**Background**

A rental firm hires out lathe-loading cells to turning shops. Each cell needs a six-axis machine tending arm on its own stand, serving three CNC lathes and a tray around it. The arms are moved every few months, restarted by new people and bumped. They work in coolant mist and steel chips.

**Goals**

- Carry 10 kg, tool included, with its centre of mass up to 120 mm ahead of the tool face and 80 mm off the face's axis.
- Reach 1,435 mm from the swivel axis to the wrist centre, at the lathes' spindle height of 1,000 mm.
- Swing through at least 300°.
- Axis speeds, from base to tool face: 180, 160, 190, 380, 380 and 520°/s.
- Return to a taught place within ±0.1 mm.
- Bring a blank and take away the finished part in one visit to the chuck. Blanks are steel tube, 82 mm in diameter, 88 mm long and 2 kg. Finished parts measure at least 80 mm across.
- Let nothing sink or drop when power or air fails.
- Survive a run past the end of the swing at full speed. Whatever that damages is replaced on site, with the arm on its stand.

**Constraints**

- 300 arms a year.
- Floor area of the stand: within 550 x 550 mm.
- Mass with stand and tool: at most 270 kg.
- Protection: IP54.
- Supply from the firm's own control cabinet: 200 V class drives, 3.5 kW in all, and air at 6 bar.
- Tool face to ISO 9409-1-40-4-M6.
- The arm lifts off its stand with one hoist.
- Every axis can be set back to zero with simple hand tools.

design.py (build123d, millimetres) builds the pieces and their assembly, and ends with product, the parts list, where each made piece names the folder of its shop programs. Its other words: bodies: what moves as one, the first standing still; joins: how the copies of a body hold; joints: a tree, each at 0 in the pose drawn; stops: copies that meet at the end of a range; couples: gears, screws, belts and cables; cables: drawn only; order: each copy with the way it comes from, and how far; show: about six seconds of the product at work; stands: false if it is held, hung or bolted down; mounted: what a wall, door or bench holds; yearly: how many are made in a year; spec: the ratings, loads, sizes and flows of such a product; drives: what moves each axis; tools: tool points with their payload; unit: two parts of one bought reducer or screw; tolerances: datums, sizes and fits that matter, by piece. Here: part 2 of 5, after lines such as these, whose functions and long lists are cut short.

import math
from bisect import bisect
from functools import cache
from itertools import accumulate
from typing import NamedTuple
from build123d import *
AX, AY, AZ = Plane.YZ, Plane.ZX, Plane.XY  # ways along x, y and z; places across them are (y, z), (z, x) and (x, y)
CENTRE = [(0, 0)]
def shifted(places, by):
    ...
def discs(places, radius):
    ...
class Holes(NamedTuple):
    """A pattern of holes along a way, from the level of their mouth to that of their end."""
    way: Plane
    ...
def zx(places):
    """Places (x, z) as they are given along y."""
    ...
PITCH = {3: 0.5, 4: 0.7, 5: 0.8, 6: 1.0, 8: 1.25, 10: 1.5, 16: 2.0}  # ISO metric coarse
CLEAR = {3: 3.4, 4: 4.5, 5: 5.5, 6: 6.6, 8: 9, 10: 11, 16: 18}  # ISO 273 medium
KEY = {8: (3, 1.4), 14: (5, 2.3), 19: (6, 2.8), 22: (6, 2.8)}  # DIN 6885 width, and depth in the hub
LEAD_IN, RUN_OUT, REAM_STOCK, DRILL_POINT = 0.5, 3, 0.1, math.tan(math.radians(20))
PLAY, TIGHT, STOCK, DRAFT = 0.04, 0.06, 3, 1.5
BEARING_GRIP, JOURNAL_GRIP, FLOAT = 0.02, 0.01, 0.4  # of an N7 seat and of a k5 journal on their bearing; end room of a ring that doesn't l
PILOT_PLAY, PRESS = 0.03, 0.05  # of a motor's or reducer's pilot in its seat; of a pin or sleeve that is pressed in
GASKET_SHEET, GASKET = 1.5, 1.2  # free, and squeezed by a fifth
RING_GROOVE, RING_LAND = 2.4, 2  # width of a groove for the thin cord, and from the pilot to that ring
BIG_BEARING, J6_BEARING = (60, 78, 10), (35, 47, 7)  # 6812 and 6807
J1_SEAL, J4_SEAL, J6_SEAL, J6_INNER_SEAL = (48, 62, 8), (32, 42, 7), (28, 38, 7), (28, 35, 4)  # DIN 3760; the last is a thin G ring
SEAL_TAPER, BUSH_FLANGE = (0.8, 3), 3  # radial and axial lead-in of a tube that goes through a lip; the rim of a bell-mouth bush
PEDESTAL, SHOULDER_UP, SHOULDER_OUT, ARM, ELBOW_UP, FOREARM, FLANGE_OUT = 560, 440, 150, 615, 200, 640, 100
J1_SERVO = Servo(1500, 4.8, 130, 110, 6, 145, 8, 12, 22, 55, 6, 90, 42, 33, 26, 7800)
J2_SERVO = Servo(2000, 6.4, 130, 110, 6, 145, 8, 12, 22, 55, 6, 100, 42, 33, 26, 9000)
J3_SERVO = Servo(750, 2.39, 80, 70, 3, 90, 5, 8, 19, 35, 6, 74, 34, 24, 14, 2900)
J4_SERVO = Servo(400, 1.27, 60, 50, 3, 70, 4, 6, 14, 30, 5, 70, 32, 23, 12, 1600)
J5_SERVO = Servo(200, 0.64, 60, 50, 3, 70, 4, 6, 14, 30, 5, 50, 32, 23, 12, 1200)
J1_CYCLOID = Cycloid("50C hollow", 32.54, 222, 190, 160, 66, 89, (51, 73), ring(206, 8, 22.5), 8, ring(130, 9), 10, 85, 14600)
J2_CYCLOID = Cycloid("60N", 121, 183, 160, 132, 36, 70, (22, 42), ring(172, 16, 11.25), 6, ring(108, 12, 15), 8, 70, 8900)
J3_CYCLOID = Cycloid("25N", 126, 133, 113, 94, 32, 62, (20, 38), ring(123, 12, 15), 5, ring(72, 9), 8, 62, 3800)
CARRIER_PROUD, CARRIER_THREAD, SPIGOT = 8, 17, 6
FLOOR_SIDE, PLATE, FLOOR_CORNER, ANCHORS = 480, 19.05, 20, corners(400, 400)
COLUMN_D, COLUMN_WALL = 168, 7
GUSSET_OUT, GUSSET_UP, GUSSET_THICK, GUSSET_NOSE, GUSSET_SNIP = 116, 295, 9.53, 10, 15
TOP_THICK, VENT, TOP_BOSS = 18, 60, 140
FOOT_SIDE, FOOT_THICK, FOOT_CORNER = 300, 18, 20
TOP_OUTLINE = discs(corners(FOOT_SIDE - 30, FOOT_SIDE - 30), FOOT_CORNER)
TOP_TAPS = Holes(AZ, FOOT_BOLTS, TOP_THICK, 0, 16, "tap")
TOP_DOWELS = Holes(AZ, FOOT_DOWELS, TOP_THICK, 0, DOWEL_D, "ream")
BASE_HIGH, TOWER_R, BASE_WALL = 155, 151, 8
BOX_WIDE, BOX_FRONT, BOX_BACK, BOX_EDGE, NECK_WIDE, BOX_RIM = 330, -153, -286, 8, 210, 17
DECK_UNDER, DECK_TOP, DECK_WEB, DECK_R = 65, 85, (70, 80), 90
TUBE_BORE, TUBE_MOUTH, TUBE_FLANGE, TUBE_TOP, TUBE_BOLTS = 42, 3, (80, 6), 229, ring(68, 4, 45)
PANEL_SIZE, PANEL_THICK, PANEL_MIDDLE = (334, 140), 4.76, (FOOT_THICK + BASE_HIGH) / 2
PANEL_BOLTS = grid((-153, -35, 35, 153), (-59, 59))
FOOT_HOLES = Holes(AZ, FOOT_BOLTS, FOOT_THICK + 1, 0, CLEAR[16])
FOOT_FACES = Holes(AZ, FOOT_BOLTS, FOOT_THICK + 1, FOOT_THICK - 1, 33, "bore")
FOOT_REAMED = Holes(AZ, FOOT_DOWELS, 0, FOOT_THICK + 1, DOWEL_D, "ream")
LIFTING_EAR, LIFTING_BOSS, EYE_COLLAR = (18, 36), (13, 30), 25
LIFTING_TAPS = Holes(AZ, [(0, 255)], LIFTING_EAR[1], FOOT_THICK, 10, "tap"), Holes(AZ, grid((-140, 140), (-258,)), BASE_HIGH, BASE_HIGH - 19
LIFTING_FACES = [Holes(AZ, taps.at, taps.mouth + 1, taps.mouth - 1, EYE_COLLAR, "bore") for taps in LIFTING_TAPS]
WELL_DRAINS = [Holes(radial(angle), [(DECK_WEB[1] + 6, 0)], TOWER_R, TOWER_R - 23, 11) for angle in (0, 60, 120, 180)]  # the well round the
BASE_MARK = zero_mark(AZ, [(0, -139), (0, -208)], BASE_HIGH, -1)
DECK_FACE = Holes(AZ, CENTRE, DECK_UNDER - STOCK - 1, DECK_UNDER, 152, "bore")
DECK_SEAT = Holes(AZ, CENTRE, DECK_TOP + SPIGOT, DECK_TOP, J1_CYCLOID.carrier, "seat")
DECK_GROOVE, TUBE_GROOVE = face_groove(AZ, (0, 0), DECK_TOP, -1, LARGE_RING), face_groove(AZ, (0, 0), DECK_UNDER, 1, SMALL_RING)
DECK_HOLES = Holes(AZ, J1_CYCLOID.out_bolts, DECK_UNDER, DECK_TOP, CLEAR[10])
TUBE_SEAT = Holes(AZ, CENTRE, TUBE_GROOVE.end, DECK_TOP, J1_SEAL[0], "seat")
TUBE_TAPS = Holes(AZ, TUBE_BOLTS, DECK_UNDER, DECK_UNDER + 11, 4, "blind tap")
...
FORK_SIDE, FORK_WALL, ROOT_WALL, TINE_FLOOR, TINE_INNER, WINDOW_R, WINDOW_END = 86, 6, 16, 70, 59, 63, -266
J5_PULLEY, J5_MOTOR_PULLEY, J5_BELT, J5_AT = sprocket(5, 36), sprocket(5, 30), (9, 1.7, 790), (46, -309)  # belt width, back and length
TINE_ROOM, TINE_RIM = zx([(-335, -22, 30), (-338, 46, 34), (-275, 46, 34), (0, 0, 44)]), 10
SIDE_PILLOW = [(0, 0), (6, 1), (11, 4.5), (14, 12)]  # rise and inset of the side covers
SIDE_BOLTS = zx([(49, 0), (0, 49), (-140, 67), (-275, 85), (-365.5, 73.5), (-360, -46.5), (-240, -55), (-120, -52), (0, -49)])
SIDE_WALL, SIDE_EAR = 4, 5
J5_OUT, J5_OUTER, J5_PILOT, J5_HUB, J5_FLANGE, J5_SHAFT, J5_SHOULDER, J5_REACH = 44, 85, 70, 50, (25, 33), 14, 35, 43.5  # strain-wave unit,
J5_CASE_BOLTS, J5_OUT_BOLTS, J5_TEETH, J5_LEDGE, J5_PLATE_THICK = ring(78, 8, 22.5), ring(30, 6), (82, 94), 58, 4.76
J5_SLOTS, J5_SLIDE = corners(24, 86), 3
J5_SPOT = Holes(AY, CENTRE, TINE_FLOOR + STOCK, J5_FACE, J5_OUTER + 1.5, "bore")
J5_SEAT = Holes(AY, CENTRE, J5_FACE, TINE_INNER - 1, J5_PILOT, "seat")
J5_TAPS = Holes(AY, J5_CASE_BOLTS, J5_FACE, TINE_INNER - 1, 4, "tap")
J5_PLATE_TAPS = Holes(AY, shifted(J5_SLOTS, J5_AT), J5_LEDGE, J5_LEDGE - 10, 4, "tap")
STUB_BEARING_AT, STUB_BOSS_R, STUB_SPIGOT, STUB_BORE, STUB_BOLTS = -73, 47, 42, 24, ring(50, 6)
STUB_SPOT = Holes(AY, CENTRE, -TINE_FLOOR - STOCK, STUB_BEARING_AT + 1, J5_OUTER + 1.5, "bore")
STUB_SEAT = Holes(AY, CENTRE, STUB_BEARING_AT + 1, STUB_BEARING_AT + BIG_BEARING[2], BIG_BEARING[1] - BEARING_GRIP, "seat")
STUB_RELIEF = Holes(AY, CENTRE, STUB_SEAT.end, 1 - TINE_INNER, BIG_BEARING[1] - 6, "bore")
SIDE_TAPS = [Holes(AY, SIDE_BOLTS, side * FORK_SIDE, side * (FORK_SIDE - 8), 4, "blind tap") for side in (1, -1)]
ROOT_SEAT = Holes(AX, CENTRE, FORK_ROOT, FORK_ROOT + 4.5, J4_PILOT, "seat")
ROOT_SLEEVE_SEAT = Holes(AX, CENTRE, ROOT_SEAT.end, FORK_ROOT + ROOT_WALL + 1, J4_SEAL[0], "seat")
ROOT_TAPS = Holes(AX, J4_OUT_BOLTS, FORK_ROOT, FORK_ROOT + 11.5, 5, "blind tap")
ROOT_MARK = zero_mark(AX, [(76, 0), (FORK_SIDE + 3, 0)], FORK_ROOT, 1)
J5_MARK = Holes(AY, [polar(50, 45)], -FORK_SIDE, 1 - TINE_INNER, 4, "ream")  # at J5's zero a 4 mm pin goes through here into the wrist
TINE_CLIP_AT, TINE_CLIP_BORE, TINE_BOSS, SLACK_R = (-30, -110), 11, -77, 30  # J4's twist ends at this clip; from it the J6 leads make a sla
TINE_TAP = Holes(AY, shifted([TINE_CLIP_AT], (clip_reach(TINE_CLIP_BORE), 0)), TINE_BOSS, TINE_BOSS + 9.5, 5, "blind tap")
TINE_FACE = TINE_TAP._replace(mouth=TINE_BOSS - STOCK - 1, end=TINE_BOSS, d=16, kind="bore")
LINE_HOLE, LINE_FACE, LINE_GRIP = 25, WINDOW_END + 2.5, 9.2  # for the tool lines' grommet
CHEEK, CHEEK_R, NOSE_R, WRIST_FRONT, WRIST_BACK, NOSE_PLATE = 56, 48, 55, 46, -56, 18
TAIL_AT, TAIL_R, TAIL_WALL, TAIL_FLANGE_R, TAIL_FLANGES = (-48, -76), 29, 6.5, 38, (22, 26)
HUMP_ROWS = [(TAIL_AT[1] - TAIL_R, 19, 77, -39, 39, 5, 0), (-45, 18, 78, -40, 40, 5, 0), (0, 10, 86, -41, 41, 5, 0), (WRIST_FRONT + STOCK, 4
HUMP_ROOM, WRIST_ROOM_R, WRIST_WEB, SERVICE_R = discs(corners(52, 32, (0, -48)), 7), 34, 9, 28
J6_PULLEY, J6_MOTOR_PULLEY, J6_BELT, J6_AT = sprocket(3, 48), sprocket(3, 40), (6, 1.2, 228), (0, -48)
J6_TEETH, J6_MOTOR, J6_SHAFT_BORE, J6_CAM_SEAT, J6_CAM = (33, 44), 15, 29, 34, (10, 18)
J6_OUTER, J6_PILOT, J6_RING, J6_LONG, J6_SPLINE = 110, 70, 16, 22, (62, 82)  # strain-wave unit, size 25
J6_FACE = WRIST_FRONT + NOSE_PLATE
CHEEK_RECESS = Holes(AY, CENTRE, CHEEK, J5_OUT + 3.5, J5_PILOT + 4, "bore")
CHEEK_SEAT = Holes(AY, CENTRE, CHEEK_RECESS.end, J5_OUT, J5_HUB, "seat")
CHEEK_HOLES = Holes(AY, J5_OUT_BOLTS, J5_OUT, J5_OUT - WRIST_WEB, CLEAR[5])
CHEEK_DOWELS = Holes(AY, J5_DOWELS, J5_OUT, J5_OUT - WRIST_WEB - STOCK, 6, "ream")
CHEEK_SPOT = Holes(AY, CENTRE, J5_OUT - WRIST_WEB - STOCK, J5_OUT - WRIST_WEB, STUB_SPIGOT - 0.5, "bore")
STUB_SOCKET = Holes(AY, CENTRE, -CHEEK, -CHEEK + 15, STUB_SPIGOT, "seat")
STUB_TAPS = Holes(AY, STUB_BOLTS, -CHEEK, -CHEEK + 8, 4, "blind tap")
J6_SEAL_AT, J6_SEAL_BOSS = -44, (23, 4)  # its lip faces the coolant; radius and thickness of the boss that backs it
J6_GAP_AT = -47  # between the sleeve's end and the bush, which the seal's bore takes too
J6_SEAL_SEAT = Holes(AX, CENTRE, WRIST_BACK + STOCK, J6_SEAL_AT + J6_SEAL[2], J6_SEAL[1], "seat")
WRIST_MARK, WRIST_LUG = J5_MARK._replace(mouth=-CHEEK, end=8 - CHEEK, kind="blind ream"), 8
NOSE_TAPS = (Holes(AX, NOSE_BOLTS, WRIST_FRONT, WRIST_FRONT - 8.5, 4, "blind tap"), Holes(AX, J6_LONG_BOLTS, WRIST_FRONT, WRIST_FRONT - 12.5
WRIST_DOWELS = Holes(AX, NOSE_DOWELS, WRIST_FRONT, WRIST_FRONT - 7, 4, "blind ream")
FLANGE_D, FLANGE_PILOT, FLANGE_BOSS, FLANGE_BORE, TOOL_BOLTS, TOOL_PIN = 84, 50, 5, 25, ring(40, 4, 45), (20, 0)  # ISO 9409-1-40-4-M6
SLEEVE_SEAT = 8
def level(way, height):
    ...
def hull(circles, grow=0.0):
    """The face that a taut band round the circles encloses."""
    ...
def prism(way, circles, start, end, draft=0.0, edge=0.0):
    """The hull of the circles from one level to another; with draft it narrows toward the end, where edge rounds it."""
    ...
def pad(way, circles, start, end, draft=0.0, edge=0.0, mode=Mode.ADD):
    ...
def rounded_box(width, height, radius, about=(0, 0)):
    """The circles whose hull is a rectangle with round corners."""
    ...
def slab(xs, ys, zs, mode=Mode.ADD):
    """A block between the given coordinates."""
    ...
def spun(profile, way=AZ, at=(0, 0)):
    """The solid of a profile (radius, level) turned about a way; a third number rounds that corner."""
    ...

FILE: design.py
def turned(profile, way=AZ, at=(0, 0), mode=Mode.ADD):
    return add(spun(profile, way, at), mode=mode)


def tube(inner, outer, start, end, edge=0.0):
    """The profile of a ring or rod, with its outer edges broken."""
    step = math.copysign(edge, end - start)
    rim = [(outer / 2 - edge, start), (outer / 2, start + step), (outer / 2, end - step), (outer / 2 - edge, end)] if edge else [(outer / 2, start), (outer / 2, end)]
    return [(inner / 2, start), *rim, (inner / 2, end)]


def lead_in(h):
    """Width and length of the chamfer at a seat's mouth."""
    return (h.ramp * math.tan(math.radians(30)), h.ramp) if h.ramp else (LEAD_IN, LEAD_IN)


def hole_profile(h):
    """Radius and depth along one hole of a pattern."""
    r, depth = h.d / 2, abs(h.end - h.mouth)
    if h.kind == "seat":
        wide, long = lead_in(h)
        return [(r + wide, -1), (r + wide, 0), (r, long), (r, depth), (0, depth)]
    if h.kind.startswith("blind"):
        core, deeper = ((h.d - PITCH[h.d]) / 2, depth + RUN_OUT * PITCH[h.d]) if h.kind == "blind tap" else (r - REAM_STOCK, depth + 1)
        return [(r, -1), (r, depth), (core, depth), (core, deeper), (0, deeper + core * DRILL_POINT)]
    return [(r, -1), (r, depth), (0, depth)]


def holes(*patterns):
    """Cuts patterns of holes."""
    for h in patterns:
        if h.kind == "slot":
            pad(h.way, discs(h.at, h.d / 2), h.mouth, h.end, mode=Mode.SUBTRACT)
        elif h.kind == "groove":
            turned(tube(h.d - 2 * RING_GROOVE, h.d, h.mouth, h.end), h.way, h.at[0], Mode.SUBTRACT)
        else:
            into, profile = math.copysign(1, h.end - h.mouth), hole_profile(h)
            profile = [(0, 0)] + [(r, max(z, 0)) for r, z in (profile[1:] if h.kind == "seat" else profile)]
            add([spun([(r, h.mouth + into * z) for r, z in profile], h.way, place) for place in h.at], mode=Mode.SUBTRACT)


def toothed(gear):
    """The outline of hobbed involute teeth, the first on +x."""
    m, z, press = gear.module, gear.teeth, math.radians(20)
    pitch, tip = m * z / 2, gear.tip / 2
    base, root = pitch * math.cos(press), pitch + m * (gear.shift - 1.25)
    involute = lambda a: math.tan(a) - a
    half = lambda r: (math.pi * m / 2 + 2 * gear.shift * m * math.tan(press) - gear.backlash) / (2 * pitch) + involute(press) - involute(math.acos(min(base / r, 1)))
    on = lambda r, a: (r * math.cos(a), r * math.sin(a))
    foot, step, edges = root + 0.4 * m, math.tau / z, []
    middle = (foot + tip) / 2
    for a in (k * step for k in range(z)):
        edges += [Edge.make_three_point_arc(on(foot, a - half(foot)), on(middle, a - half(middle)), on(tip, a - half(tip))),
                  Edge.make_three_point_arc(on(tip, a - half(tip)), on(tip, a), on(tip, a + half(tip))),
                  Edge.make_three_point_arc(on(tip, a + half(tip)), on(middle, a + half(middle)), on(foot, a + half(foot))),
                  Edge.make_three_point_arc(on(foot, a + half(foot)), on(root, a + step / 2), on(foot, a + step - half(foot)))]
    return Face(Wire(edges))


def cut_teeth(gear, start, end):
    """Cuts the gaps between the teeth into a turned blank."""
    gaps = Face(Wire.make_circle(gear.tip / 2 + 2), [toothed(gear._replace(tip=gear.tip + 0.2)).outer_wire()])
    extrude(level(AZ, start) * gaps, amount=end - start, dir=(0, 0, 1), mode=Mode.SUBTRACT)


def keyway(shaft, start, end):
    wide, deep = KEY[shaft]
    slab((0, shaft / 2 + deep), (-wide / 2, wide / 2), (start, end), Mode.SUBTRACT)


def flat(circles, thick, *patterns):
    """A flat blank: the hull of the circles, with its holes."""
    with BuildPart() as blank:
        pad(AZ, circles, 0, thick)
        holes(*patterns)
    return blank.part


def section(x, y0, y1, z0, z1, n, mid, slope, side):
    """The outline across X at x: y0 to y1 wide at height mid, z0 to z1 high. n: 2 an ellipse, 3 full, 6 nearly square; (above, below) if they differ. Both halves lean in from mid by slope, the draft."""
    y, half, edges = (y0 + y1) / 2, (y1 - y0) / 2, []
    for high, power in zip((z1 - mid, z0 - mid), n if isinstance(n, tuple) else (n, n)):
        if abs(high) < 1e-6:
            edges.append(Edge.make_line((x, y1, mid), (x, y0, mid)))
            continue
        lean = min(slope * abs(high), 0.6 * half)
        turns = [k * math.pi / 400 for k in range(401)]
        rise = [abs(math.sin(t)) ** (2 / power) if 0 < k < 400 else 0 for k, t in enumerate(turns)]
        fine = [Vector(x, y + (half - lean * r) * math.copysign(abs(math.cos(t)) ** (2 / power), math.cos(t)), mid + high * r) for t, r in zip(turns, rise)]
        run = [0, *accumulate((b - a).length for a, b in zip(fine, fine[1:]))]
        spots = [(bisect(run, s := run[-1] * k / 12) - 1, s) for k in range(1, 12)]
        points = [fine[0], *(fine[i] + (fine[i + 1] - fine[i]) * ((s - run[i]) / (run[i + 1] - run[i])) for i, s in spots), fine[-1]]
        ways = [Vector(0, -lean, way * high).normalized() * (run[-1] / 12) for way in (1, -1)]
        edges.append(Edge.make_spline(points, ways, parameters=list(range(13)), scale=False))
    return Wire([edges[side < 0], Edge.make_line((x, y0, mid), (x, y1, mid))] if side else edges)


def rounded(s, depth, how):
    """Rows that close the end s over depth: a "dome", a barrel about "y" or "z" (which narrows at its tip, for draft), or "flat" with an edge of that radius."""
    x, y0, y1, z0, z1, n, mid = s
    y, out = (y0 + y1) / 2, []
    for f in (0.12, 0.2, 0.3, 0.4, 0.5, 0.6, 0.7, 0.8, 0.87, 0.93, 0.97, 0.99, 1):
        fy, fz = {"dome": (f, f), "y": (1, f), "z": (f, 1 - (1 - f) ** 4 * 1.3), "flat": (1, 1)}[how]
        edge = abs(depth) * (1 - f) * (how == "flat")
        out.append((x + depth * (1 - math.sqrt(1 - f * f)), y + (y0 - y) * fy + edge, y + (y1 - y) * fy - edge, mid + (z0 - mid) * fz + edge, mid + (z1 - mid) * fz - edge, n, mid))
    return out


def even(rows):
    """Rows at even steps, on curves that pass through the given ones and never overshoot them: a loft through uneven sections bulges."""
    flat = [(*r[:5], *(r[5] if isinstance(r[5], tuple) else (r[5], r[5])), r[6]) for r in rows]
    steps = [math.hypot(b[0] - a[0], max(abs(v - u) for u, v in zip(a[1:5], b[1:5]))) for a, b in zip(flat, flat[1:])]
    rates = [[(v - u) / h for u, v in zip(a, b)] for a, b, h in zip(flat, flat[1:], steps)]
    slopes = [rates[0], *([2 * p * q / (p + q) if p * q > 0 else 0 for p, q in zip(a, b)] for a, b in zip(rates, rates[1:])), rates[-1]]
    out, count = [], min(max(round(sum(steps) / 15), 20), 40)
    for i in range(count):
        s, k = i * sum(steps) / (count - 1), 0
        while k < len(steps) - 1 and s > steps[k]:
            s, k = s - steps[k], k + 1
        t, h = s / steps[k], steps[k]
        r = [(1 + 2 * t) * (1 - t) ** 2 * a + t * (1 - t) ** 2 * h * p + t * t * (3 - 2 * t) * b + t * t * (t - 1) * h * q for a, b, p, q in zip(flat[k], flat[k + 1], slopes[k], slopes[k + 1])]
        out.append((*r[:5], (r[5], r[6]), r[7]))
    return out


def laid(rows, wall, start, end, past):
    rows = [(*r[:5], r[5] if len(r) > 5 else 2.5, r[6] if len(r) > 6 else (r[3] + r[4]) / 2) for r in rows]
    if wall:
        slope = lambda k, i: (rows[min(k + 1, len(rows) - 1)][i] - rows[max(k - 1, 0)][i]) / (rows[min(k + 1, len(rows) - 1)][0] - rows[max(k - 1, 0)][0])
        rows = [(r[0], *(r[i] + wall * math.hypot(1, slope(k, i)) * (1 if i % 2 else -1) for i in range(1, 5)), *r[5:]) for k, r in enumerate(rows)]
    for way, how in ((1, start), (-1, end)):
        first, rest = (rows[0], rows[1:]) if way > 0 else (rows[-1], rows[-2::-1])
        first = (first[0] + way * (wall if how else -past * bool(wall)), *first[1:])
        rows = ((rounded(first, way * max(how[0] - wall, 1), how[1]) if how else [first]) + rest)[::way]
    return even(rows)


def body(rows, wall=0.0, start=None, end=None, side=0, past=1.0, draft=1.5, at=Plane.XY):
    """A smooth solid along X through rows (x, y0, y1, z0, z1, n, mid); n and mid may be left off; mid = z0 (a flat bottom) is for solid bodies with square or dome ends only.
    start, end: (depth, "dome", "y", "z" or "flat") closes that end inside the first or last x, round or with an edge radius, and the next row lies further in than depth; None cuts it square and leaves it open.
    With wall: the room inside, which runs past an open end. side: 1 or -1 gives only what lies above or below mid; a room then reaches 1 past it, so that a half shell is the one less the other. at: where X, Y and Z lie."""
    rows = [(*r[:6], r[6] - side * bool(wall)) for r in laid(rows, wall, start, end, past)]
    near = [(rows[max(k - 1, 0)], rows[min(k + 1, len(rows) - 1)]) for k in range(len(rows))]
    steep = [min(math.hypot(1, max(abs(b[1] - a[1]), abs(b[2] - a[2])) / (b[0] - a[0])), 4) for a, b in near]
    return Solid.make_loft([at * section(*r, math.tan(math.radians(draft)) * s, side) for r, s in zip(rows, steep)])


# ---------------------------------------------------------------- castings: each has a skin, the rooms that cores leave in it, and its machining

@cache
def base_skin():
    foot, inner = rounded_box(FOOT_SIDE + 4, FOOT_SIDE + 4, FOOT_CORNER), TOWER_R - BASE_WALL - 3
    with BuildPart() as skin:
        pad(AZ, foot, FOOT_THICK, -STOCK, DRAFT)
        pad(AZ, discs([*LIFTING_TAPS[0].at, *STOP_SEAT.at], LIFTING_EAR[0]), FOOT_THICK, LIFTING_EAR[1], DRAFT, 2)
        pad(AZ, [(0, 0, TOWER_R)], FOOT_THICK, BASE_HIGH, 1, 3)
        pad(AZ, [(0, STOP_OUT, STOP_BOSS[0]), (0, TOWER_R, STOP_BOSS[1])], FOOT_THICK, STOP_SEAT.mouth, 1.2, 3)
        pad(AZ, rounded_box(BOX_WIDE, BOX_FRONT - BOX_BACK + 30, BOX_EDGE + 6, (0, (BOX_FRONT + BOX_BACK - 30) / 2)), FOOT_THICK, BASE_HIGH, 1, BOX_EDGE)
        pad(AZ, rounded_box(NECK_WIDE, 120, 12, (0, BOX_FRONT + 20)), FOOT_THICK, BASE_HIGH, 1, 3)
        slab((-200, 200), (BOX_BACK - STOCK, -400), (0, 200), Mode.SUBTRACT)
        turned([(0, DECK_TOP + SPIGOT + STOCK), (DECK_R - 2, DECK_TOP + SPIGOT + STOCK, 3), (DECK_R, DECK_WEB[1], 4), (inner - 2, DECK_WEB[1], 6), (inner + 0.7, BASE_HIGH + 1), (0, BASE_HIGH + 1)], mode=Mode.SUBTRACT)
    return skin.part


@cache
def base_room():
    """The cable room under the deck, and the connector box behind it."""
    inner, low, high = TOWER_R - BASE_WALL - 3, FOOT_THICK + BASE_WALL, BASE_HIGH - BASE_WALL
    across = lambda wide, tall: rounded_box(tall, wide, 6, (PANEL_MIDDLE, 0))
    with BuildPart() as room:
        pad(AY, across(BOX_WIDE - 2 * BASE_WALL - 4, high - low), BOX_BACK + 14, BOX_FRONT - BASE_WALL - 1, DRAFT, 4)
        pad(AY, across(NECK_WIDE - 2 * BASE_WALL - 4, high - low - 6), BOX_FRONT - 20, -80, 1)
        pad(AZ, [(0, 0, TOWER_R - 2)], DECK_WEB[0] - 2, BASE_HIGH, mode=Mode.SUBTRACT)
        pad(AY, across(BOX_WIDE - 2 * BOX_RIM - 4, BASE_HIGH - FOOT_THICK - 2 * BOX_RIM), BOX_BACK - 30, BOX_BACK + 20, 1)
        turned([(0, -30), (inner + 1, -30), (inner - 1, DECK_WEB[0], 6), (DECK_R - 4, DECK_WEB[0], 3), (DECK_R - 10, DECK_UNDER - STOCK, 3), (0, DECK_UNDER - STOCK)])
        pad(AZ, [(0, 0, TUBE_SEAT.d / 2 - STOCK)], DECK_UNDER - 10, DECK_TOP + 25, DRAFT)
        pad(AY, discs(CLIP_TAP.at, 9), 8 - TOWER_R, CLIP_BOSS - STOCK, 3, mode=Mode.SUBTRACT)
        for x, y in LIFTING_TAPS[1].at:
            pad(AZ, discs([(x, y), (math.copysign(BOX_WIDE / 2, x), y)], LIFTING_BOSS[0]), BASE_HIGH, BASE_HIGH - LIFTING_BOSS[1], 3, 3, Mode.SUBTRACT)
        for x, y in BASE_COVER_BOLTS:
            pad(AZ, [(x, y, 7), (1.1 * x, 1.1 * y, 11)], *BASE_COVER_BOSS, 2, mode=Mode.SUBTRACT)
    return room.part


def make_base():
    with BuildPart() as base:
        add(base_skin())
        add(base_room(), mode=Mode.SUBTRACT)
        slab((-200, 200), (-250, 250), (-10, 0), Mode.SUBTRACT)
        slab((-200, 200), (BOX_BACK, -400), (0, 200), Mode.SUBTRACT)
        pad(AZ, [(0, 0, DECK_R + 4)], DECK_SEAT.mouth, BASE_HIGH, mode=Mode.SUBTRACT)
        holes(FOOT_FACES, FOOT_HOLES, FOOT_REAMED, DECK_FACE, DECK_SEAT, DECK_GROOVE, DECK_HOLES, TUBE_GROOVE, TUBE_SEAT, TUBE_TAPS, CLIP_FACE, CLIP_TAP, PANEL_TAPS)
        holes(*LIFTING_FACES, *LIFTING_TAPS, *WELL_DRAINS, OUTLET, BASE_MARK, STOP_HOLE, STOP_SEAT, BASE_COVER_TAPS)
    return base.part


def turned_box(width, height, radius, about, angle):
    """A rounded rectangle, turned about the origin."""
    return [(*tuple((Rot(0, 0, angle) * Pos(u, v)).position)[:2], r) for u, v, r in rounded_box(width, height, radius, about)]


@cache
def swivel_skin():
    """A cup that leans forward to the shoulder drum, with the J1 motor's pad, the lug for the cable guard and the stop dog."""
    with BuildPart() as hollow:
        add(body(SWIVEL_ROWS, SWIVEL_WALL, at=UPRIGHT))
        slab((-300, 300), (-300, 300), (SWIVEL_DECK, 600), Mode.INTERSECT)
        pad(AX, [(-160, 200, 5), (60, 200, 5), (-44, 365, 5), (-160, 365, 5)], *RIB_AT, mode=Mode.SUBTRACT)
    with BuildPart() as skin:
        add(body(SWIVEL_ROWS, at=UPRIGHT))
        add(hollow.part, mode=Mode.SUBTRACT)
        pad(AY, [(z, x, r + 3) for z, x, r in RIM_SIDE], -200, 200, 1.2, mode=Mode.SUBTRACT)
        pad(AX, RIM_FRONT, -300, 300, mode=Mode.SUBTRACT)
        turned([(0, DRUM_FACE), (DRUM_R, DRUM_FACE, 4), (DRUM_R + 2, J2_MOTOR - 4, 8), (DRUM_R - 22, J2_MOTOR - 4), (DRUM_R - 23, J2_MOTOR + STOCK), (0, J2_MOTOR + STOCK)], AY, J2_AT)
        pad(AY, rounded_box(24, 30, 6, (SHOULDER_UP + DRUM_R, SHOULDER_OUT - 12)), J2_MOTOR - 14, DRUM_FACE + 4, 2, 2)
        pad(AZ, turned_box(J1_PAD, J1_PAD, 16, (J1_APART, 0), J1_ANGLE), CHAMBER_TOP + 2, J1_MOTOR + STOCK, DRAFT)
        pad(AZ, turned_box(90, LUG_WIDE + 2 * STOCK, 8, (LUG_OUT - 45, 0), LUG_ANGLE), LUG_LEVELS[0], LUG_LEVELS[1] + STOCK, DRAFT)
        pad(AZ, [(0, 0, J1_BOSS_R)], CHAMBER_TOP, J1_BOSS_TOP + STOCK, 3)
        for side in (1, -1):
            pad(AY, DOG_OUTLINE, 0, side * DOG_HALF, 2)
    return skin.part


@cache
def swivel_rooms():
    """The J1 gear chamber with the pocket round it, and the seat of the J2 reducer."""
    under, case = SWIVEL_UNDER - 30, J1_CYCLOID.pilot / 2 - STOCK
    with BuildPart() as lower:
        turned([(CASE_RING_R + 1, under), (146, under), (145, 196, 10), (134, CHAMBER_TOP + 2, 6), (CHAMBER_R + 12, CHAMBER_TOP + 2, 3), (CHAMBER_R + 11, SWIVEL_UNDER + 28, 4), (CASE_RING_R, SWIVEL_UNDER + 23, 4)])
        pad(AZ, [(*J1_AT, J1_WELL + 9)], J1_WELL_FLOOR - 8, J1_MOTOR, mode=Mode.SUBTRACT)
        pad(AZ, discs([(2 - CASE_RING_R, 0), (-148, 0)], DOG_RIB[0]), SWIVEL_UNDER - STOCK, SWIVEL_UNDER + DOG_RIB[1], edge=4, mode=Mode.SUBTRACT)
        turned([(0, under), (case + 1, under), (case, J1_CASE[0].end + 5, 2), (CHAMBER_R + 1, J1_CASE[0].end + 8), (CHAMBER_R, CHAMBER_TOP, 4), (J1_BOSS_R + 2, CHAMBER_TOP, 2), (J1_BOSS_R, J1_BEARING_AT - STOCK), (28, J1_BEARING_AT - STOCK),
                (27, J1_BOSS_TOP + 20), (0, J1_BOSS_TOP + 20)])
        turned([(0, J1_WELL_FLOOR), (J1_WELL, J1_WELL_FLOOR, 3), (J1_WELL + 1, CHAMBER_TOP + 6, 3), (48, CHAMBER_TOP + 16, 3), (49, J1_MOTOR + 20), (0, J1_MOTOR + 20)], at=J1_AT)
        turned(tube(0, 292, under, SWIVEL_UNDER - STOCK - 1))
    recess, bore, motor = (d / 2 - STOCK for d in (J2_RECESS.d, J2_CYCLOID.pilot, J2_SERVO.pilot))
    shoulder = spun([(0, DRUM_FACE - 25), (recess + 1, DRUM_FACE - 25), (recess - 0.5, J2_FLANGE - STOCK), (bore, J2_FLANGE - STOCK), (bore - 1, J2_CASE[0].end - STOCK), (motor, J2_CASE[0].end - STOCK), (motor - 1, J2_MOTOR + 25), (0, J2_MOTOR + 25)], AY, J2_AT)
    return lower.part, shoulder

def make_swivel():
    with BuildPart() as swivel:
        add(swivel_skin())
        add(swivel_rooms(), mode=Mode.SUBTRACT)
        slab((-200, 200), (-200, 200), (100, SWIVEL_UNDER), Mode.SUBTRACT)
        pad(AZ, [(0, 0, J1_BOSS_R + 3)], J1_BEARING_AT - 5, J1_BEARING_AT, mode=Mode.SUBTRACT)
        for circles, face in SWIVEL_PADS:
            pad(AZ, circles, face, face + 18, mode=Mode.SUBTRACT)
        pad(AY, DRUM_PAD, J2_MOTOR, J2_MOTOR + 10, mode=Mode.SUBTRACT)
        for side in (1, -1):
            pad(LUG_WAY, LUG_FLANK, side * LUG_WIDE / 2, side * (LUG_WIDE / 2 + 10), mode=Mode.SUBTRACT)
        holes(*J1_CASE, J1_BEARING_SEAT, J1_RELIEF, J1_SEAL_SEAT, *J1_MOTOR_SEAT, J1_PLUGS, J2_RECESS, *J2_CASE, *J2_MOTOR_SEAT, J2_PLUGS, *GUARD_TAPS, BRACKET_TAPS, CAP_TAPS, DRAINS, *SWIVEL_MARKS)
    return swivel.part


SWIVEL_PADS = [(turned_box(J1_PAD + 4, J1_PAD + 4, 16, (J1_APART, 0), J1_ANGLE), J1_MOTOR), ([(x, y, r + 2.5) for x, y, r in CAP_OUTLINE], J1_BOSS_TOP),
               (turned_box(76, LUG_WIDE + 16, 9, (LUG_OUT - 32, 0), LUG_ANGLE), LUG_LEVELS[1])]
DRUM_PAD = [(*J2_AT, DRUM_R - 21)]
LUG_FLANK = rounded_box(40, 66, 9, (sum(LUG_LEVELS) / 2, GUARD_SPAN[0] + 30))


@cache
def arm_skin():
    with BuildPart() as skin:
        add(body(ARM_ROWS, start=(-ARM_ROWS[0][0], "y"), end=(ARM_ROWS[-1][0] - ARM, "y")))
        slab((0, ARM), (ARM_REST, -260), (-80, 80), Mode.SUBTRACT)
        for x, face, radius in zip((0, ARM), ARM_FACES, ARM_BOSSES):
            turned([(0, face - 22), (radius, face - 22), (radius, face + STOCK + 1.5), (0, face + STOCK + 1.5)], AY, (0, x))
    return skin.part


@cache
def arm_room():
    """The hollow between the hubs, open through a scoop at each end, for the harness."""
    with BuildPart() as room:
        add(body(ARM_ROWS[2:-1], ARM_WALL))
        slab(ARM_ROOM, (ARM_REST + ARM_WALL, 0), (-150, 150), Mode.INTERSECT)
        for (x, radius, arch, arch_r, floor), drilled in zip(SCOOPS, ARM_HOLES):
            pad(AY, [(0, x, radius + 3), (0, arch, arch_r + 3)], -250, floor, 3)
            pad(AY, [(0, x, radius - 3)], floor - 6, drilled.mouth - STOCK, 3, 4)
            pad(AY, [(0, x, ARM_WELL[0] / 2)], drilled.end + 20, drilled.end - ARM_WELL[1], 2, 2)
        pad(AY, discs(CONDUIT_TAP.at, 9), CONDUIT_BOSS + 45, CONDUIT_BOSS - STOCK, 2, mode=Mode.SUBTRACT)
    return room.part


def make_lower_arm():
    with BuildPart() as arm:
        add(arm_skin())
        add(arm_room(), mode=Mode.SUBTRACT)
        for circles, face in ARM_PADS:
            pad(AY, circles, face, face + 10, mode=Mode.SUBTRACT)
        holes(*ARM_SEATS, *ARM_GROOVES, *ARM_SPOTS, *ARM_HOLES, *ARM_PLUGS, *ARM_MARKS, CONDUIT_FACE, CONDUIT_TAP)
    return arm.part


ARM_PADS = [([(0, x, radius + 22)], face) for x, face, radius in zip((0, ARM), ARM_FACES, ARM_BOSSES)]


@cache
def elbow_skin():
    with BuildPart() as skin:
        add(body(BARREL_ROWS, at=BARREL_AT))
        add(body(NECK_ROWS, at=SIDEWAYS))
        turned([(0, HUB_FACE), (HUB_R - 1.5, HUB_FACE, 4), (HUB_R, J3_MOTOR - 4, 6), (HUB_R - 18, J3_MOTOR - 4), (HUB_R - 20, J3_MOTOR + STOCK), (0, J3_MOTOR + STOCK)], AY)
        pad(AZ, rounded_box(*VALVE_PAD[2:], 8, VALVE_PAD[:2]), VALVE_LEVEL - 14, VALVE_LEVEL + STOCK, 5)
    return skin.part


@cache
def elbow_rooms():
    """The J3 reducer's seat, the J4 rooms on both sides of their wall, and the pocket in the neck."""
    recess, bore, motor = (d / 2 - STOCK for d in (J3_RECESS.d, J3_CYCLOID.pilot, J3_SERVO.pilot))
    hub = spun([(0, HUB_FACE - 25), (recess + 1, HUB_FACE - 25), (recess - 0.5, J3_FLANGE - STOCK), (bore, J3_FLANGE - STOCK), (bore - 1, J3_CASE[0].end - STOCK), (motor, J3_CASE[0].end - STOCK), (motor - 1, J3_MOTOR + 25), (0, J3_MOTOR + 25)], AY)
    with BuildPart() as roll:
        turned([(0, BARREL_FRONT + 25), (J4_ROOM_R + 2, BARREL_FRONT + 25), (J4_ROOM_R, J4_SEAT.mouth + 6, 4), (J4_FIXED / 2 + 9, J4_SEAT.mouth + STOCK), (30, J4_SEAT.mouth + STOCK), (29, BARREL_BACK), (0, BARREL_BACK)], AX, ROLL_AT)
        pad(AX, J4_CHAMBER, BARREL_BACK - 25, J4_WALL[0] - 2, 1, 2)
    return hub, roll.part, prism(AY, NECK_POCKET, 45, NECK_FLOOR, 2, 5)


def make_elbow_housing():
    with BuildPart() as elbow:
        add(elbow_skin())
        add(elbow_rooms(), mode=Mode.SUBTRACT)
        pad(AX, BARREL_FACE, BARREL_BACK, BARREL_BACK - 20, mode=Mode.SUBTRACT)
        pad(AX, BARREL_FACE, BARREL_FRONT, BARREL_FRONT + 10, mode=Mode.SUBTRACT)
        pad(AX, [(*ROLL_AT, J4_FIXED / 2 + 7)], J4_SEAT.mouth, J4_SEAT.mouth + 10, mode=Mode.SUBTRACT)
        pad(AY, [(0, 0, HUB_R - 16)], J3_MOTOR, J3_MOTOR + 10, mode=Mode.SUBTRACT)
        slab((BARREL_BACK, BARREL_FRONT), (-50, 50), (VALVE_LEVEL, VALVE_LEVEL + 10), Mode.SUBTRACT)
        holes(J3_RECESS, *J3_CASE, *J3_MOTOR_SEAT, J3_PLUGS, J4_SEAT, J4_SPOTS, J4_HOLES, J4_PLATE_TAPS, J4_DOWELS, COVER_TAPS, VALVE_TAPS, *J4_PLUGS, *J4_PASSAGES, *ELBOW_MARKS)
    return elbow.part


BARREL_FACE = rounded_box(206, 187, 26, (8, ELBOW_UP))


@cache
def cover_skin():
    with BuildPart() as skin:
        add(body(COVER_ROWS, start=(COVER_EDGE, "flat"), draft=0))
        turned([(0, 0), (NOZZLE_R[0], 0), (NOZZLE_R[1], NOZZLE_LONG + STOCK), (0, NOZZLE_LONG + STOCK)], NOZZLE_WAY)
        for y, z in COVER_BOLTS:
            pad(AX, [(y, z, SCALLOP_R + 3), (y * 1.3, z * 1.3, SCALLOP_R + 8)], -6, BARREL_BACK - COVER_EAR, 1.1, mode=Mode.SUBTRACT)
    return skin.part


@cache
def cover_room():
    with BuildPart() as room:
        add(body(COVER_ROWS, COVER_WALL, start=(COVER_EDGE, "flat"), draft=0, past=20))
        for y, z in COVER_BOLTS:
            pad(AX, [(y, z, SCALLOP_R + 3 + COVER_WALL), (y * 1.3, z * 1.3, SCALLOP_R + 8 + COVER_WALL)], -6, BARREL_BACK + 30, 1.1, mode=Mode.SUBTRACT)
        turned([(0, -8), (NOZZLE_R[0] - 14, -8), (NOZZLE_R[0] - COVER_WALL, 6), (NOZZLE_R[1] - 3, NOZZLE_TAP.end, 4), (GLAND_BORE / 2, NOZZLE_TAP.end), (GLAND_BORE / 2, NOZZLE_LONG + 20), (0, NOZZLE_LONG + 20)], NOZZLE_WAY)
    return room.part


def make_elbow_cover():
    with BuildPart() as cover:
        add(cover_skin())
        add(cover_room(), mode=Mode.SUBTRACT)
        slab((COVER_JOINT, 200), (-150, 150), (-150, 150), Mode.SUBTRACT)
        pad(NOZZLE_WAY, [(0, 0, NOZZLE_R[1] + 4)], NOZZLE_LONG, NOZZLE_LONG + 10, mode=Mode.SUBTRACT)
        holes(COVER_HOLES, NOZZLE_TAP, *COVER_NOTCHES, COVER_AIR_HOLE)
    return cover.part


def fork_window(grow=0.0):
    """The window between the tines, drafted both ways from the middle; the tines thicken at the wrist."""
    r, centre = WINDOW_R + grow, WINDOW_END + WINDOW_R
    with BuildPart() as window:
        with BuildSketch():
            with BuildLine():
                ThreePointArc((centre, r), (centre - r, 0), (centre, -r))
                Polyline((centre, -r), (-80, -r), (-58, -TINE_INNER - grow), (90, -TINE_INNER - grow), (90, TINE_INNER + grow), (-58, TINE_INNER + grow), (-80, r), (centre, r))
            make_face()
        extrude(amount=110, taper=-1, both=True)
    return window.part


@cache
def fork_skin():
    with BuildPart() as skin:
        add(body(FORK_ROWS, end=(FORK_ROWS[-1][0], "y")))
        slab((-500, 100), (-FORK_SIDE - STOCK, FORK_SIDE + STOCK), (-200, 200), Mode.INTERSECT)
        add(fork_window(), mode=Mode.SUBTRACT)
        pad(AX, [(0, 0, LINE_HOLE / 2 + 4)], WINDOW_END - 2, LINE_FACE)
    return skin.part


@cache
def fork_room():
    """The root's room for the J5 motor, and a room along each tine: one for the belt, one for the J6 leads."""
    with BuildPart() as room:
        add(body(FORK_ROWS[:5], FORK_WALL))
        slab((FORK_ROOT + ROOT_WALL, WINDOW_END + 25), (FORK_WALL - TINE_FLOOR, J5_LEDGE - 9), (-200, 200), Mode.INTERSECT)
        add(fork_window(FORK_WALL), mode=Mode.SUBTRACT)
        for side in (1, -1):
            pad(AY, [(z, x, r + 1) for z, x, r in TINE_ROOM], side * (FORK_SIDE + 25), side * (TINE_FLOOR + 1), 2, 2)
            pad(AY, [(0, 0, J5_PILOT / 2 - STOCK)], side * (TINE_FLOOR + 5), side * (TINE_INNER - 12))
        pad(AY, [(z, x, r - 2) for z, x, r in TINE_ROOM[1:3]], TINE_FLOOR + 5, J5_LEDGE + STOCK, 2)
        pad(AY, rounded_box(80, 68, 7, (J5_AT[0] - 8, J5_AT[1])), TINE_FLOOR + 5, J5_LEDGE - 15)
        pad(AY, rounded_box(90, 70, 20, (18, -318)), -TINE_FLOOR - 5, 15 - TINE_FLOOR)
        pad(AX, [(0, 0, LINE_HOLE / 2)], WINDOW_END - 15, WINDOW_END + 20)
        pad(AX, [(0, 0, ROOT_SLEEVE_SEAT.d / 2 - STOCK)], FORK_ROOT - 25, FORK_ROOT + ROOT_WALL + 5)
        turned(tube(J5_PILOT - 2 * STOCK, 2 * STUB_BOSS_R, -TINE_FLOOR, STUB_BEARING_AT), AY, mode=Mode.SUBTRACT)
        pad(AY, discs(TINE_TAP.at, 7.5), 1 - TINE_FLOOR, TINE_BOSS - STOCK, 3, mode=Mode.SUBTRACT)
    return room.part


def make_fork():
    with BuildPart() as fork:
        add(fork_skin())
        add(fork_room(), mode=Mode.SUBTRACT)
        slab((FORK_ROOT, 100), (-FORK_SIDE, FORK_SIDE), (-200, 200), Mode.INTERSECT)
        pad(AY, LEDGE_FACE, J5_LEDGE, J5_LEDGE + 20, mode=Mode.SUBTRACT)
        holes(J5_SPOT, J5_SEAT, J5_TAPS, J5_PLATE_TAPS, STUB_SPOT, STUB_SEAT, STUB_RELIEF, *SIDE_TAPS, ROOT_SEAT, ROOT_SLEEVE_SEAT, ROOT_TAPS, ROOT_MARK, J5_MARK, TINE_FACE, TINE_TAP)
    return fork.part


LEDGE_FACE = [(z, x, r - 1.5) for z, x, r in TINE_ROOM[1:3]]


def side_outline(hand):
    """The tine's room as a side cover sees it, x along the fork."""
    return [(x, -z * hand, r) for z, x, r in TINE_ROOM][::hand]


def side_bolts(hand):
    return [(x, -z * hand) for z, x in SIDE_BOLTS]


@cache
def side_skin(hand):
    """A shallow crowned cover; its seam lies on z = 0."""
    with BuildPart() as cover:
        loft([level(AZ, rise) * hull(side_outline(hand), TINE_RIM - inset) for rise, inset in SIDE_PILLOW])
        pad(AZ, [(x, y, r + TINE_RIM) for x, y, r in side_outline(hand)], 0, -2, 3)
    return cover.part


def side_room(hand):
    return prism(AZ, [(x, y, r - 2) for x, y, r in side_outline(hand)], -3, SIDE_PILLOW[-1][0] - SIDE_WALL, 4, 3)


def side_holes(hand):
    return Holes(AZ, side_bolts(hand), SIDE_PILLOW[-1][0], SIDE_EAR, 10, "bore"), Holes(AZ, side_bolts(hand), SIDE_EAR, 0, CLEAR[4])


def side_cover(hand):
    with BuildPart() as cover:
        add(side_skin(hand))
        add(side_room(hand), mode=Mode.SUBTRACT)
        split(bisect_by=Plane.XY)
        holes(*side_holes(hand))
    return cover.part


def make_belt_cover():
    return side_cover(1)


def make_cable_cover():
    return side_cover(-1)


@cache
def wrist_skin():
    with BuildPart() as skin:
        turned([(0, -CHEEK - STOCK), (CHEEK_R - 1.5, -CHEEK - STOCK, 2), (CHEEK_R, 0), (CHEEK_R - 1.5, CHEEK, 3), (0, CHEEK)], AY)
        turned([(0, 8), (NOSE_R - 12, 8), (NOSE_R, 24, 12), (NOSE_R, WRIST_FRONT + STOCK), (0, WRIST_FRONT + STOCK)], AX)
        turned([(0, WRIST_BACK), (25, WRIST_BACK), (27, -30), (0, -30)], AX)
        turned([(0, -20), (WRIST_LUG, -20), (WRIST_LUG - 1.2, -CHEEK - 2), (0, -CHEEK - 2)], AY, WRIST_MARK.at[0])
        add(body(HUMP_ROWS, start=(TAIL_R, "z"), at=SIDEWAYS))
        for inner, outer in (TAIL_FLANGES, [-y for y in TAIL_FLANGES]):
            turned([(0, inner), (TAIL_FLANGE_R, inner, 1.9), (TAIL_FLANGE_R, outer, 1.9), (0, outer)], AY, TAIL_AT)
    return skin.part


@cache
def wrist_room():
    with BuildPart() as room:
        pad(AX, HUMP_ROOM, WRIST_FRONT + 25, HUMP_ROWS[0][0], 0.5)
        pad(AY, [(*TAIL_AT, TAIL_R - TAIL_WALL), (TAIL_AT[0], 2 * WRIST_FRONT, TAIL_R)], -CHEEK, CHEEK, mode=Mode.INTERSECT)
        turned([(0, WRIST_FRONT + 25), (WRIST_ROOM_R - 2, WRIST_FRONT + 25), (WRIST_ROOM_R - 3, -10), (22, -30), (16, J6_SEAL_SEAT.end + 3), (16, WRIST_BACK - 20), (0, WRIST_BACK - 20)], AX)
        pad(AX, [(0, 0, 28), (*J6_AT, 22)], WRIST_FRONT + 20, J6_TEETH[0] - 4)  # for the belt
        turned([(0, -CHEEK - 25), (STUB_SPIGOT / 2 - STOCK, -CHEEK - 25), (STUB_SPIGOT / 2 - STOCK, STUB_SOCKET.end - 1), (WRIST_ROOM_R + 5, STUB_SOCKET.end - 1, 6), (WRIST_ROOM_R + 5, CHEEK_SPOT.mouth + 1, 6), (0, CHEEK_SPOT.mouth + 1)], AY)
        turned(tube(J6_SEAL[1] - 2 * STOCK, 2 * J6_SEAL_BOSS[0], J6_SEAL_AT, J6_SEAL_SEAT.end + J6_SEAL_BOSS[1]), AX, mode=Mode.SUBTRACT)
    return room.part


def make_wrist_body():
    with BuildPart() as wrist:
        add(wrist_skin())
        add(wrist_room(), mode=Mode.SUBTRACT)
        slab((-150, WRIST_FRONT), (-CHEEK, 100), (-100, 100), Mode.INTERSECT)
        pad(AX, WRIST_BACK_FACE, J6_SEAL_SEAT.mouth, WRIST_BACK - 70, mode=Mode.SUBTRACT)
        holes(CHEEK_RECESS, CHEEK_SEAT, CHEEK_HOLES, CHEEK_DOWELS, CHEEK_SPOT, STUB_SOCKET, STUB_TAPS, J6_SEAL_SEAT, *NOSE_TAPS, WRIST_DOWELS, WRIST_MARK)
    return wrist.part


WRIST_BACK_FACE = [(0, 0, J6_SEAL[1] / 2 + 1)]


# ---------------------------------------------------------------- pedestal

def make_floor_plate():
    with BuildPart() as plate:
        with BuildSketch():
            RectangleRounded(FLOOR_SIDE, FLOOR_SIDE, FLOOR_CORNER)
            with Locations(ANCHORS):
                Circle(CLEAR[16] / 2, mode=Mode.SUBTRACT)
            Circle(VENT / 2, mode=Mode.SUBTRACT)
        extrude(amount=PLATE)
    return plate.part


COLUMN_LONG = PEDESTAL - PLATE - TOP_THICK


def make_column():
    with BuildPart() as column:
        with BuildSketch():
            Circle(COLUMN_D / 2)
            Circle(COLUMN_D / 2 - COLUMN_WALL, mode=Mode.SUBTRACT)
        extrude(amount=COLUMN_LONG)
    return column.part


def make_gusset():
    with BuildPart() as gusset:
        with BuildSketch():
            Polygon((GUSSET_SNIP, 0), (GUSSET_OUT, 0), (GUSSET_OUT, GUSSET_NOSE), (GUSSET_NOSE, GUSSET_UP), (0, GUSSET_UP), (0, GUSSET_SNIP), align=None)
        extrude(amount=GUSSET_THICK)
    return gusset.part


def top_blank():
    return flat(TOP_OUTLINE, PLATE, Holes(AZ, CENTRE, 0, PLATE, VENT))


def make_top_plate():
    with BuildPart() as plate:
        add(top_blank())
        turned(tube(TOP_BOSS, 2 * FOOT_SIDE, TOP_THICK, PLATE), mode=Mode.SUBTRACT)
        holes(TOP_TAPS, TOP_DOWELS)
    return plate.part


# ---------------------------------------------------------------- sheet pieces

def panel_blank():
    with BuildPart() as panel:
        with BuildSketch():
            RectangleRounded(*PANEL_SIZE, 6)
            with Locations(HOODS):
                RectangleRounded(*HOOD_WINDOW, 2, mode=Mode.SUBTRACT)
        extrude(amount=PANEL_THICK)
    return panel.part


PANEL_DRILLED = (PANEL_HOLES, PANEL_M4, PANEL_SCREEN, PANEL_M3, PANEL_EARTH, PANEL_AIR, PANEL_SOCKETS, PANEL_HOLDER)


def make_connector_panel():
    with BuildPart() as panel:
        add(panel_blank())
        holes(*PANEL_DRILLED)
    return panel.part


def make_panel_gasket():
    with BuildPart() as gasket:
        with BuildSketch():
            RectangleRounded(BOX_WIDE - 6, BASE_HIGH - FOOT_THICK - 2, 8)
            RectangleRounded(BOX_WIDE - 2 * BOX_RIM + 8, BASE_HIGH - FOOT_THICK - 2 * BOX_RIM + 4, 6, mode=Mode.SUBTRACT)
            with Locations(PANEL_BOLTS):
                Circle(CLEAR[4] / 2, mode=Mode.SUBTRACT)
        extrude(amount=GASKET_SHEET)
    return gasket.part

def make_battery_board():
    with BuildPart() as board:
        with BuildSketch():
            Rectangle(*BOARD_SIZE)
            with Locations(BOARD_BOLTS):
                Circle(1.6, mode=Mode.SUBTRACT)
        extrude(amount=BOARD_THICK)
    return board.part


def flange_section(start, outer, thick, radius, high):
    """A bend and the wall above it, across the bend line; start is where the flat ends, outer the side (1 or -1)."""
    with BuildSketch(mode=Mode.PRIVATE) as section:
        with Locations((start, radius + thick)):
            Circle(radius + thick)
            Circle(radius, mode=Mode.SUBTRACT)
        with Locations((start + outer * (radius + thick) / 2, (radius + thick) / 2)):
            Rectangle(radius + thick, radius + thick, mode=Mode.INTERSECT)
        with Locations((start + outer * (radius + thick / 2), (high + radius + thick) / 2)):
            Rectangle(thick, high - radius - thick)
    return section.sketch


GUARD_FLOOR = (GUARD_SPAN[1] - GUARD_SPAN[0] - GUARD_THICK - GUARD_BEND, LUG_WIDE / 2 - GUARD_BEND)
GUARD_HIGH = GUARD_LEVELS[1] - GUARD_LEVELS[0]
GUARD_HOLES = [(r - GUARD_SPAN[0], z - GUARD_LEVELS[0]) for z, r in GUARD_BOLTS]


def make_cable_guard():
    """An open tray that shields the leads where they turn from the swivel into the conduit."""
    long, half = GUARD_FLOOR
    with BuildPart() as guard:
        slab((0, long), (-half, half), (0, GUARD_THICK))
        for side in (1, -1):
            extrude(AX * flange_section(side * half, side, GUARD_THICK, GUARD_BEND, GUARD_HIGH), amount=long - GUARD_GAP, dir=(1, 0, 0))
        extrude(Plane.XZ * flange_section(long, 1, GUARD_THICK, GUARD_BEND, GUARD_HIGH), amount=half - GUARD_GAP, both=True)
        slab((0, GUARD_NOTCH[0]), (-LUG_WIDE, LUG_WIDE), (0, GUARD_NOTCH[1]), Mode.SUBTRACT)
        holes(Holes(AY, zx(GUARD_HOLES), -LUG_WIDE, LUG_WIDE, CLEAR[5]))
    return guard.part


def make_gland_bracket():
    heel = BRACKET_THICK + BRACKET_BEND
    with BuildPart() as bracket:
        slab((heel, BRACKET_FOOT), (-BRACKET_WIDE / 2, BRACKET_WIDE / 2), (0, BRACKET_THICK))
        extrude(Plane.XZ * flange_section(heel, -1, BRACKET_THICK, BRACKET_BEND, BRACKET_LEG), amount=BRACKET_WIDE / 2, both=True)
        holes(Holes(AZ, BRACKET_BOLTS, BRACKET_THICK, 0, CLEAR[5]), BRACKET_TAP)
    return bracket.part


def make_base_cover():
    return flat([(0, 0, BASE_COVER_D / 2)], BASE_COVER_THICK, Holes(AZ, BASE_COVER_BOLTS, 0, BASE_COVER_THICK, CLEAR[4] + 0.3))


def make_tube_cap():
    return flat(CAP_OUTLINE, CAP_THICK, Holes(AZ, CENTRE, 0, CAP_THICK, CAP_HOLE), Holes(AZ, CAP_BOLTS, 0, CAP_THICK, CLEAR[4] + 0.3))


def make_elbow_gasket():
    with BuildPart() as gasket:
        pad(AZ, rounded_box(*COVER_SEAL), 0, GASKET_SHEET)
        pad(AZ, [(x, y, r + 1) for x, y, r in J4_PLATE], 0, GASKET_SHEET, mode=Mode.SUBTRACT)
        holes(Holes(AZ, COVER_BOLTS, GASKET_SHEET, 0, CLEAR[5]))
    return gasket.part


def shelf_blank():
    return flat(rounded_box(*SHELF_SIZE, 8), SHELF_THICK, Holes(AZ, shifted(VALVE_BOLTS, (-SHELF_AT[0], -SHELF_AT[1])), SHELF_THICK, 0, CLEAR[5]))


def make_valve_shelf():
    with BuildPart() as shelf:
        add(shelf_blank())
        holes(SHELF_TAPS)
    return shelf.part


def make_fork_gasket():
    with BuildPart() as gasket:
        pad(AZ, [(x, y, r + TINE_RIM + 0.5) for x, y, r in side_outline(1)], 0, GASKET_SHEET)
        pad(AZ, [(x, y, r - 0.5) for x, y, r in side_outline(1)], 0, GASKET_SHEET, mode=Mode.SUBTRACT)
        holes(Holes(AZ, side_bolts(1), GASKET_SHEET, 0, CLEAR[4]))
    return gasket.part


J5_PLATE_HOLES = (Holes(AZ, CENTRE, 0, J5_PLATE_THICK, J5_SERVO.pilot + 0.3), Holes(AZ, servo_bolts(J5_SERVO), J5_PLATE_THICK, 0, 4, "tap"))


def j5_plate_blank():
    ears = sorted(discs(J5_SLOTS, 9) + discs(servo_bolts(J5_SERVO), 6.5), key=lambda c: math.atan2(c[1], c[0]))
    with BuildPart() as plate:
        add(flat(ears, J5_PLATE_THICK, J5_PLATE_HOLES[0]))
        with BuildSketch():
            with Locations(J5_SLOTS):
                SlotCenterToCenter(J5_SLIDE, CLEAR[4] + 0.3, rotation=90)
        extrude(amount=J5_PLATE_THICK, mode=Mode.SUBTRACT)
    return plate.part


def make_j5_motor_plate():
    with BuildPart() as plate:
        add(j5_plate_blank())
        holes(J5_PLATE_HOLES[1])
    return plate.part


# ---------------------------------------------------------------- turned pieces; each profile runs round the section as (radius, z)

def broken(profile, *corners_at, by=LEAD_IN):
    """The profile with a chamfer at each of the numbered corners."""
    out = []
    for k, p in enumerate(profile):
        toward = lambda q: tuple(a + (b - a) * by / math.dist(p, q) for a, b in zip(p, q))
        out += [toward(profile[k - 1]), toward(profile[(k + 1) % len(profile)])] if k in corners_at else [p]
    return out


def sleeve_profile(bore, root, seal, long, mouth=0.4):
    """A tube whose outside starts with the corners of its root, runs on as the track of a lip seal, and ends in a lead-in for that lip; mouth is the chamfer where the lines go in."""
    track = (seal[0] - PLAY) / 2
    tip = [(track, root[-1][1]), (track, long - SEAL_TAPER[1]), (track - SEAL_TAPER[0], long), (bore / 2, long)]
    return broken(broken([(bore / 2, root[0][1]), *root, *tip], 1, len(root) + len(tip), by=0.4), 0, by=mouth)


J1_TUBE = sleeve_profile(TUBE_BORE, [(TUBE_FLANGE[0] / 2, -TUBE_FLANGE[1]), (TUBE_FLANGE[0] / 2, 0)], J1_SEAL, TUBE_TOP - DECK_UNDER, TUBE_MOUTH)
J1_TUBE_HOLES = Holes(AZ, TUBE_BOLTS, -TUBE_FLANGE[1], 0, CLEAR[4])
J4_SLEEVE_BORE, J4_SLEEVE_SEAT, J4_COLLAR = J4_SEAL[0] - 4, FORK_ROOT + ROOT_WALL - ROOT_SEAT.end, (35, 3)
J4_SLEEVE_LONG = FOREARM + FORK_ROOT + ROOT_WALL - J4_MOTOR - J4_SEAL_AT - 0.5
J4_SLEEVE = sleeve_profile(J4_SLEEVE_BORE, [((J4_SEAL[0] + PRESS) / 2, 0), ((J4_SEAL[0] + PRESS) / 2, J4_SLEEVE_SEAT), (J4_COLLAR[0] / 2, J4_SLEEVE_SEAT), (J4_COLLAR[0] / 2, J4_SLEEVE_SEAT + J4_COLLAR[1])], J4_SEAL, J4_SLEEVE_LONG)
J6_SLEEVE_LONG = J6_FACE + J6_LONG - 2 + SLEEVE_SEAT - J6_GAP_AT - 0.5
J6_SLEEVE = sleeve_profile(FLANGE_BORE, [((J6_SEAL[0] + PRESS) / 2, 0), ((J6_SEAL[0] + PRESS) / 2, SLEEVE_SEAT)], J6_SEAL, J6_SLEEVE_LONG)
STOP_PROFILE = broken(tube(0, STOP_D - STOP_PLAY, 0, STOP_LONG), 1, 2, by=1)
STOP_TAP = Holes(AZ, CENTRE, 0, 16, 8, "blind tap")


def make_stop_pin():
    with BuildPart() as pin:
        turned(STOP_PROFILE)
        holes(STOP_TAP)
    return pin.part


def make_j1_cable_tube():
    with BuildPart() as guide:
        turned(J1_TUBE)
        holes(J1_TUBE_HOLES)
    return guide.part


def make_j4_sleeve():
    with BuildPart() as sleeve:
        turned(J4_SLEEVE)
    return sleeve.part


def make_j6_sleeve():
    with BuildPart() as sleeve:
        turned(J6_SLEEVE)
    return sleeve.part


def pinion_profile(gear, shaft, hub, start, teeth, sunk=None):
    """A wheel on a keyed shaft, z from the motor's face; sunk is the floor of the recess for its end washer."""
    recess = [(11, teeth[1]), (11, sunk), (shaft / 2, sunk)] if sunk else [(shaft / 2, teeth[1])]
    return broken([(shaft / 2, start), (hub / 2, start), (hub / 2, teeth[0]), (gear.tip / 2, teeth[0]), (gear.tip / 2, teeth[1]), *recess], 0, 1, 3, 4)


J1_PINION_TEETH = (J1_MOTOR - J1_TEETH[1] - 2, J1_MOTOR - J1_TEETH[0])
J4_PINION_TEETH = (J4_TEETH[0] - J4_MOTOR - 1, J4_TEETH[1] - J4_MOTOR + 1)
J1_PINION_PROFILE = pinion_profile(J1_PINION, J1_SERVO.shaft, J1_HUB, J1_SERVO.shoulder, J1_PINION_TEETH)
J4_PINION_PROFILE = pinion_profile(J4_PINION, J4_SERVO.shaft, J4_HUB, J4_SERVO.shoulder, J4_PINION_TEETH, J4_SERVO.reach + 0.5)


def keyed_wheel(profile, gear, teeth, shaft):
    with BuildPart() as wheel:
        turned(profile)
        cut_teeth(gear, *teeth)
        keyway(shaft, 0, teeth[1])
    return wheel.part


def make_j1_pinion():
    return keyed_wheel(J1_PINION_PROFILE, J1_PINION, J1_PINION_TEETH, J1_SERVO.shaft)


def make_j4_pinion():
    return keyed_wheel(J4_PINION_PROFILE, J4_PINION, J4_PINION_TEETH, J4_SERVO.shaft)


J1_WHEEL_TEETH = tuple(z - J1_SLEEVE_TOP for z in J1_TEETH)
J1_JOURNAL, J1_JOURNAL_D = (J1_BEARING_AT - J1_SLEEVE_TOP, J1_BEARING_AT - J1_SLEEVE_TOP + BIG_BEARING[2]), BIG_BEARING[0] + JOURNAL_GRIP
J1_WHEEL_PROFILE = broken([(J1_WHEEL_BORE / 2, 0), (J1_SLEEVE / 2, 0), (J1_SLEEVE / 2, -3), (J1_SLEEVE / 2 + 6, -3), (J1_SLEEVE / 2 + 6, J1_WHEEL_TEETH[0]), (J1_WHEEL.tip / 2, J1_WHEEL_TEETH[0]), (J1_WHEEL.tip / 2, J1_WHEEL_TEETH[1]),
                           (BIG_BEARING[0] / 2 + 2.5, J1_WHEEL_TEETH[1]), (BIG_BEARING[0] / 2 + 2.5, J1_JOURNAL[0]), (J1_JOURNAL_D / 2, J1_JOURNAL[0]), (J1_JOURNAL_D / 2, J1_JOURNAL[1]), (J1_WHEEL_BORE / 2, J1_JOURNAL[1])], 2, 5, 6, 10)
J1_WHEEL_HOLES = (Holes(AZ, J1_WHEEL_BOLTS, J1_WHEEL_TEETH[1], J1_WHEEL_TEETH[1] - 6, 10, "bore"), Holes(AZ, J1_WHEEL_BOLTS, J1_WHEEL_TEETH[1] - 6, 0, CLEAR[5]))
J4_WHEEL_WIDE = J4_TEETH[1] - J4_TEETH[0]
J4_WHEEL_PROFILE = broken([(J4_BORE / 2 - 1, 0), (J4_WHEEL.tip / 2, 0), (J4_WHEEL.tip / 2, J4_WHEEL_WIDE + 2), (J4_SHAFT / 2, J4_WHEEL_WIDE + 2), (J4_SHAFT / 2, J4_WHEEL_WIDE), (J4_BORE / 2 - 1, J4_WHEEL_WIDE)], 1, 2, 3)
J4_WHEEL_HOLES = Holes(AZ, J4_WHEEL_BOLTS, 0, J4_WHEEL_WIDE, CLEAR[3])


def make_j1_centre_gear():
    with BuildPart() as gear:
        turned(J1_WHEEL_PROFILE)
        holes(*J1_WHEEL_HOLES)
        cut_teeth(J1_WHEEL, *J1_WHEEL_TEETH)
    return gear.part


def make_j4_wheel():
    with BuildPart() as gear:
        turned(J4_WHEEL_PROFILE)
        holes(J4_WHEEL_HOLES)
        cut_teeth(J4_WHEEL, 0, J4_WHEEL_WIDE + 2)
    return gear.part


STUB_LONG, STUB_LIP, STUB_D = FLOAT - CHEEK - STUB_BEARING_AT, 3.6, BIG_BEARING[0] - PLAY
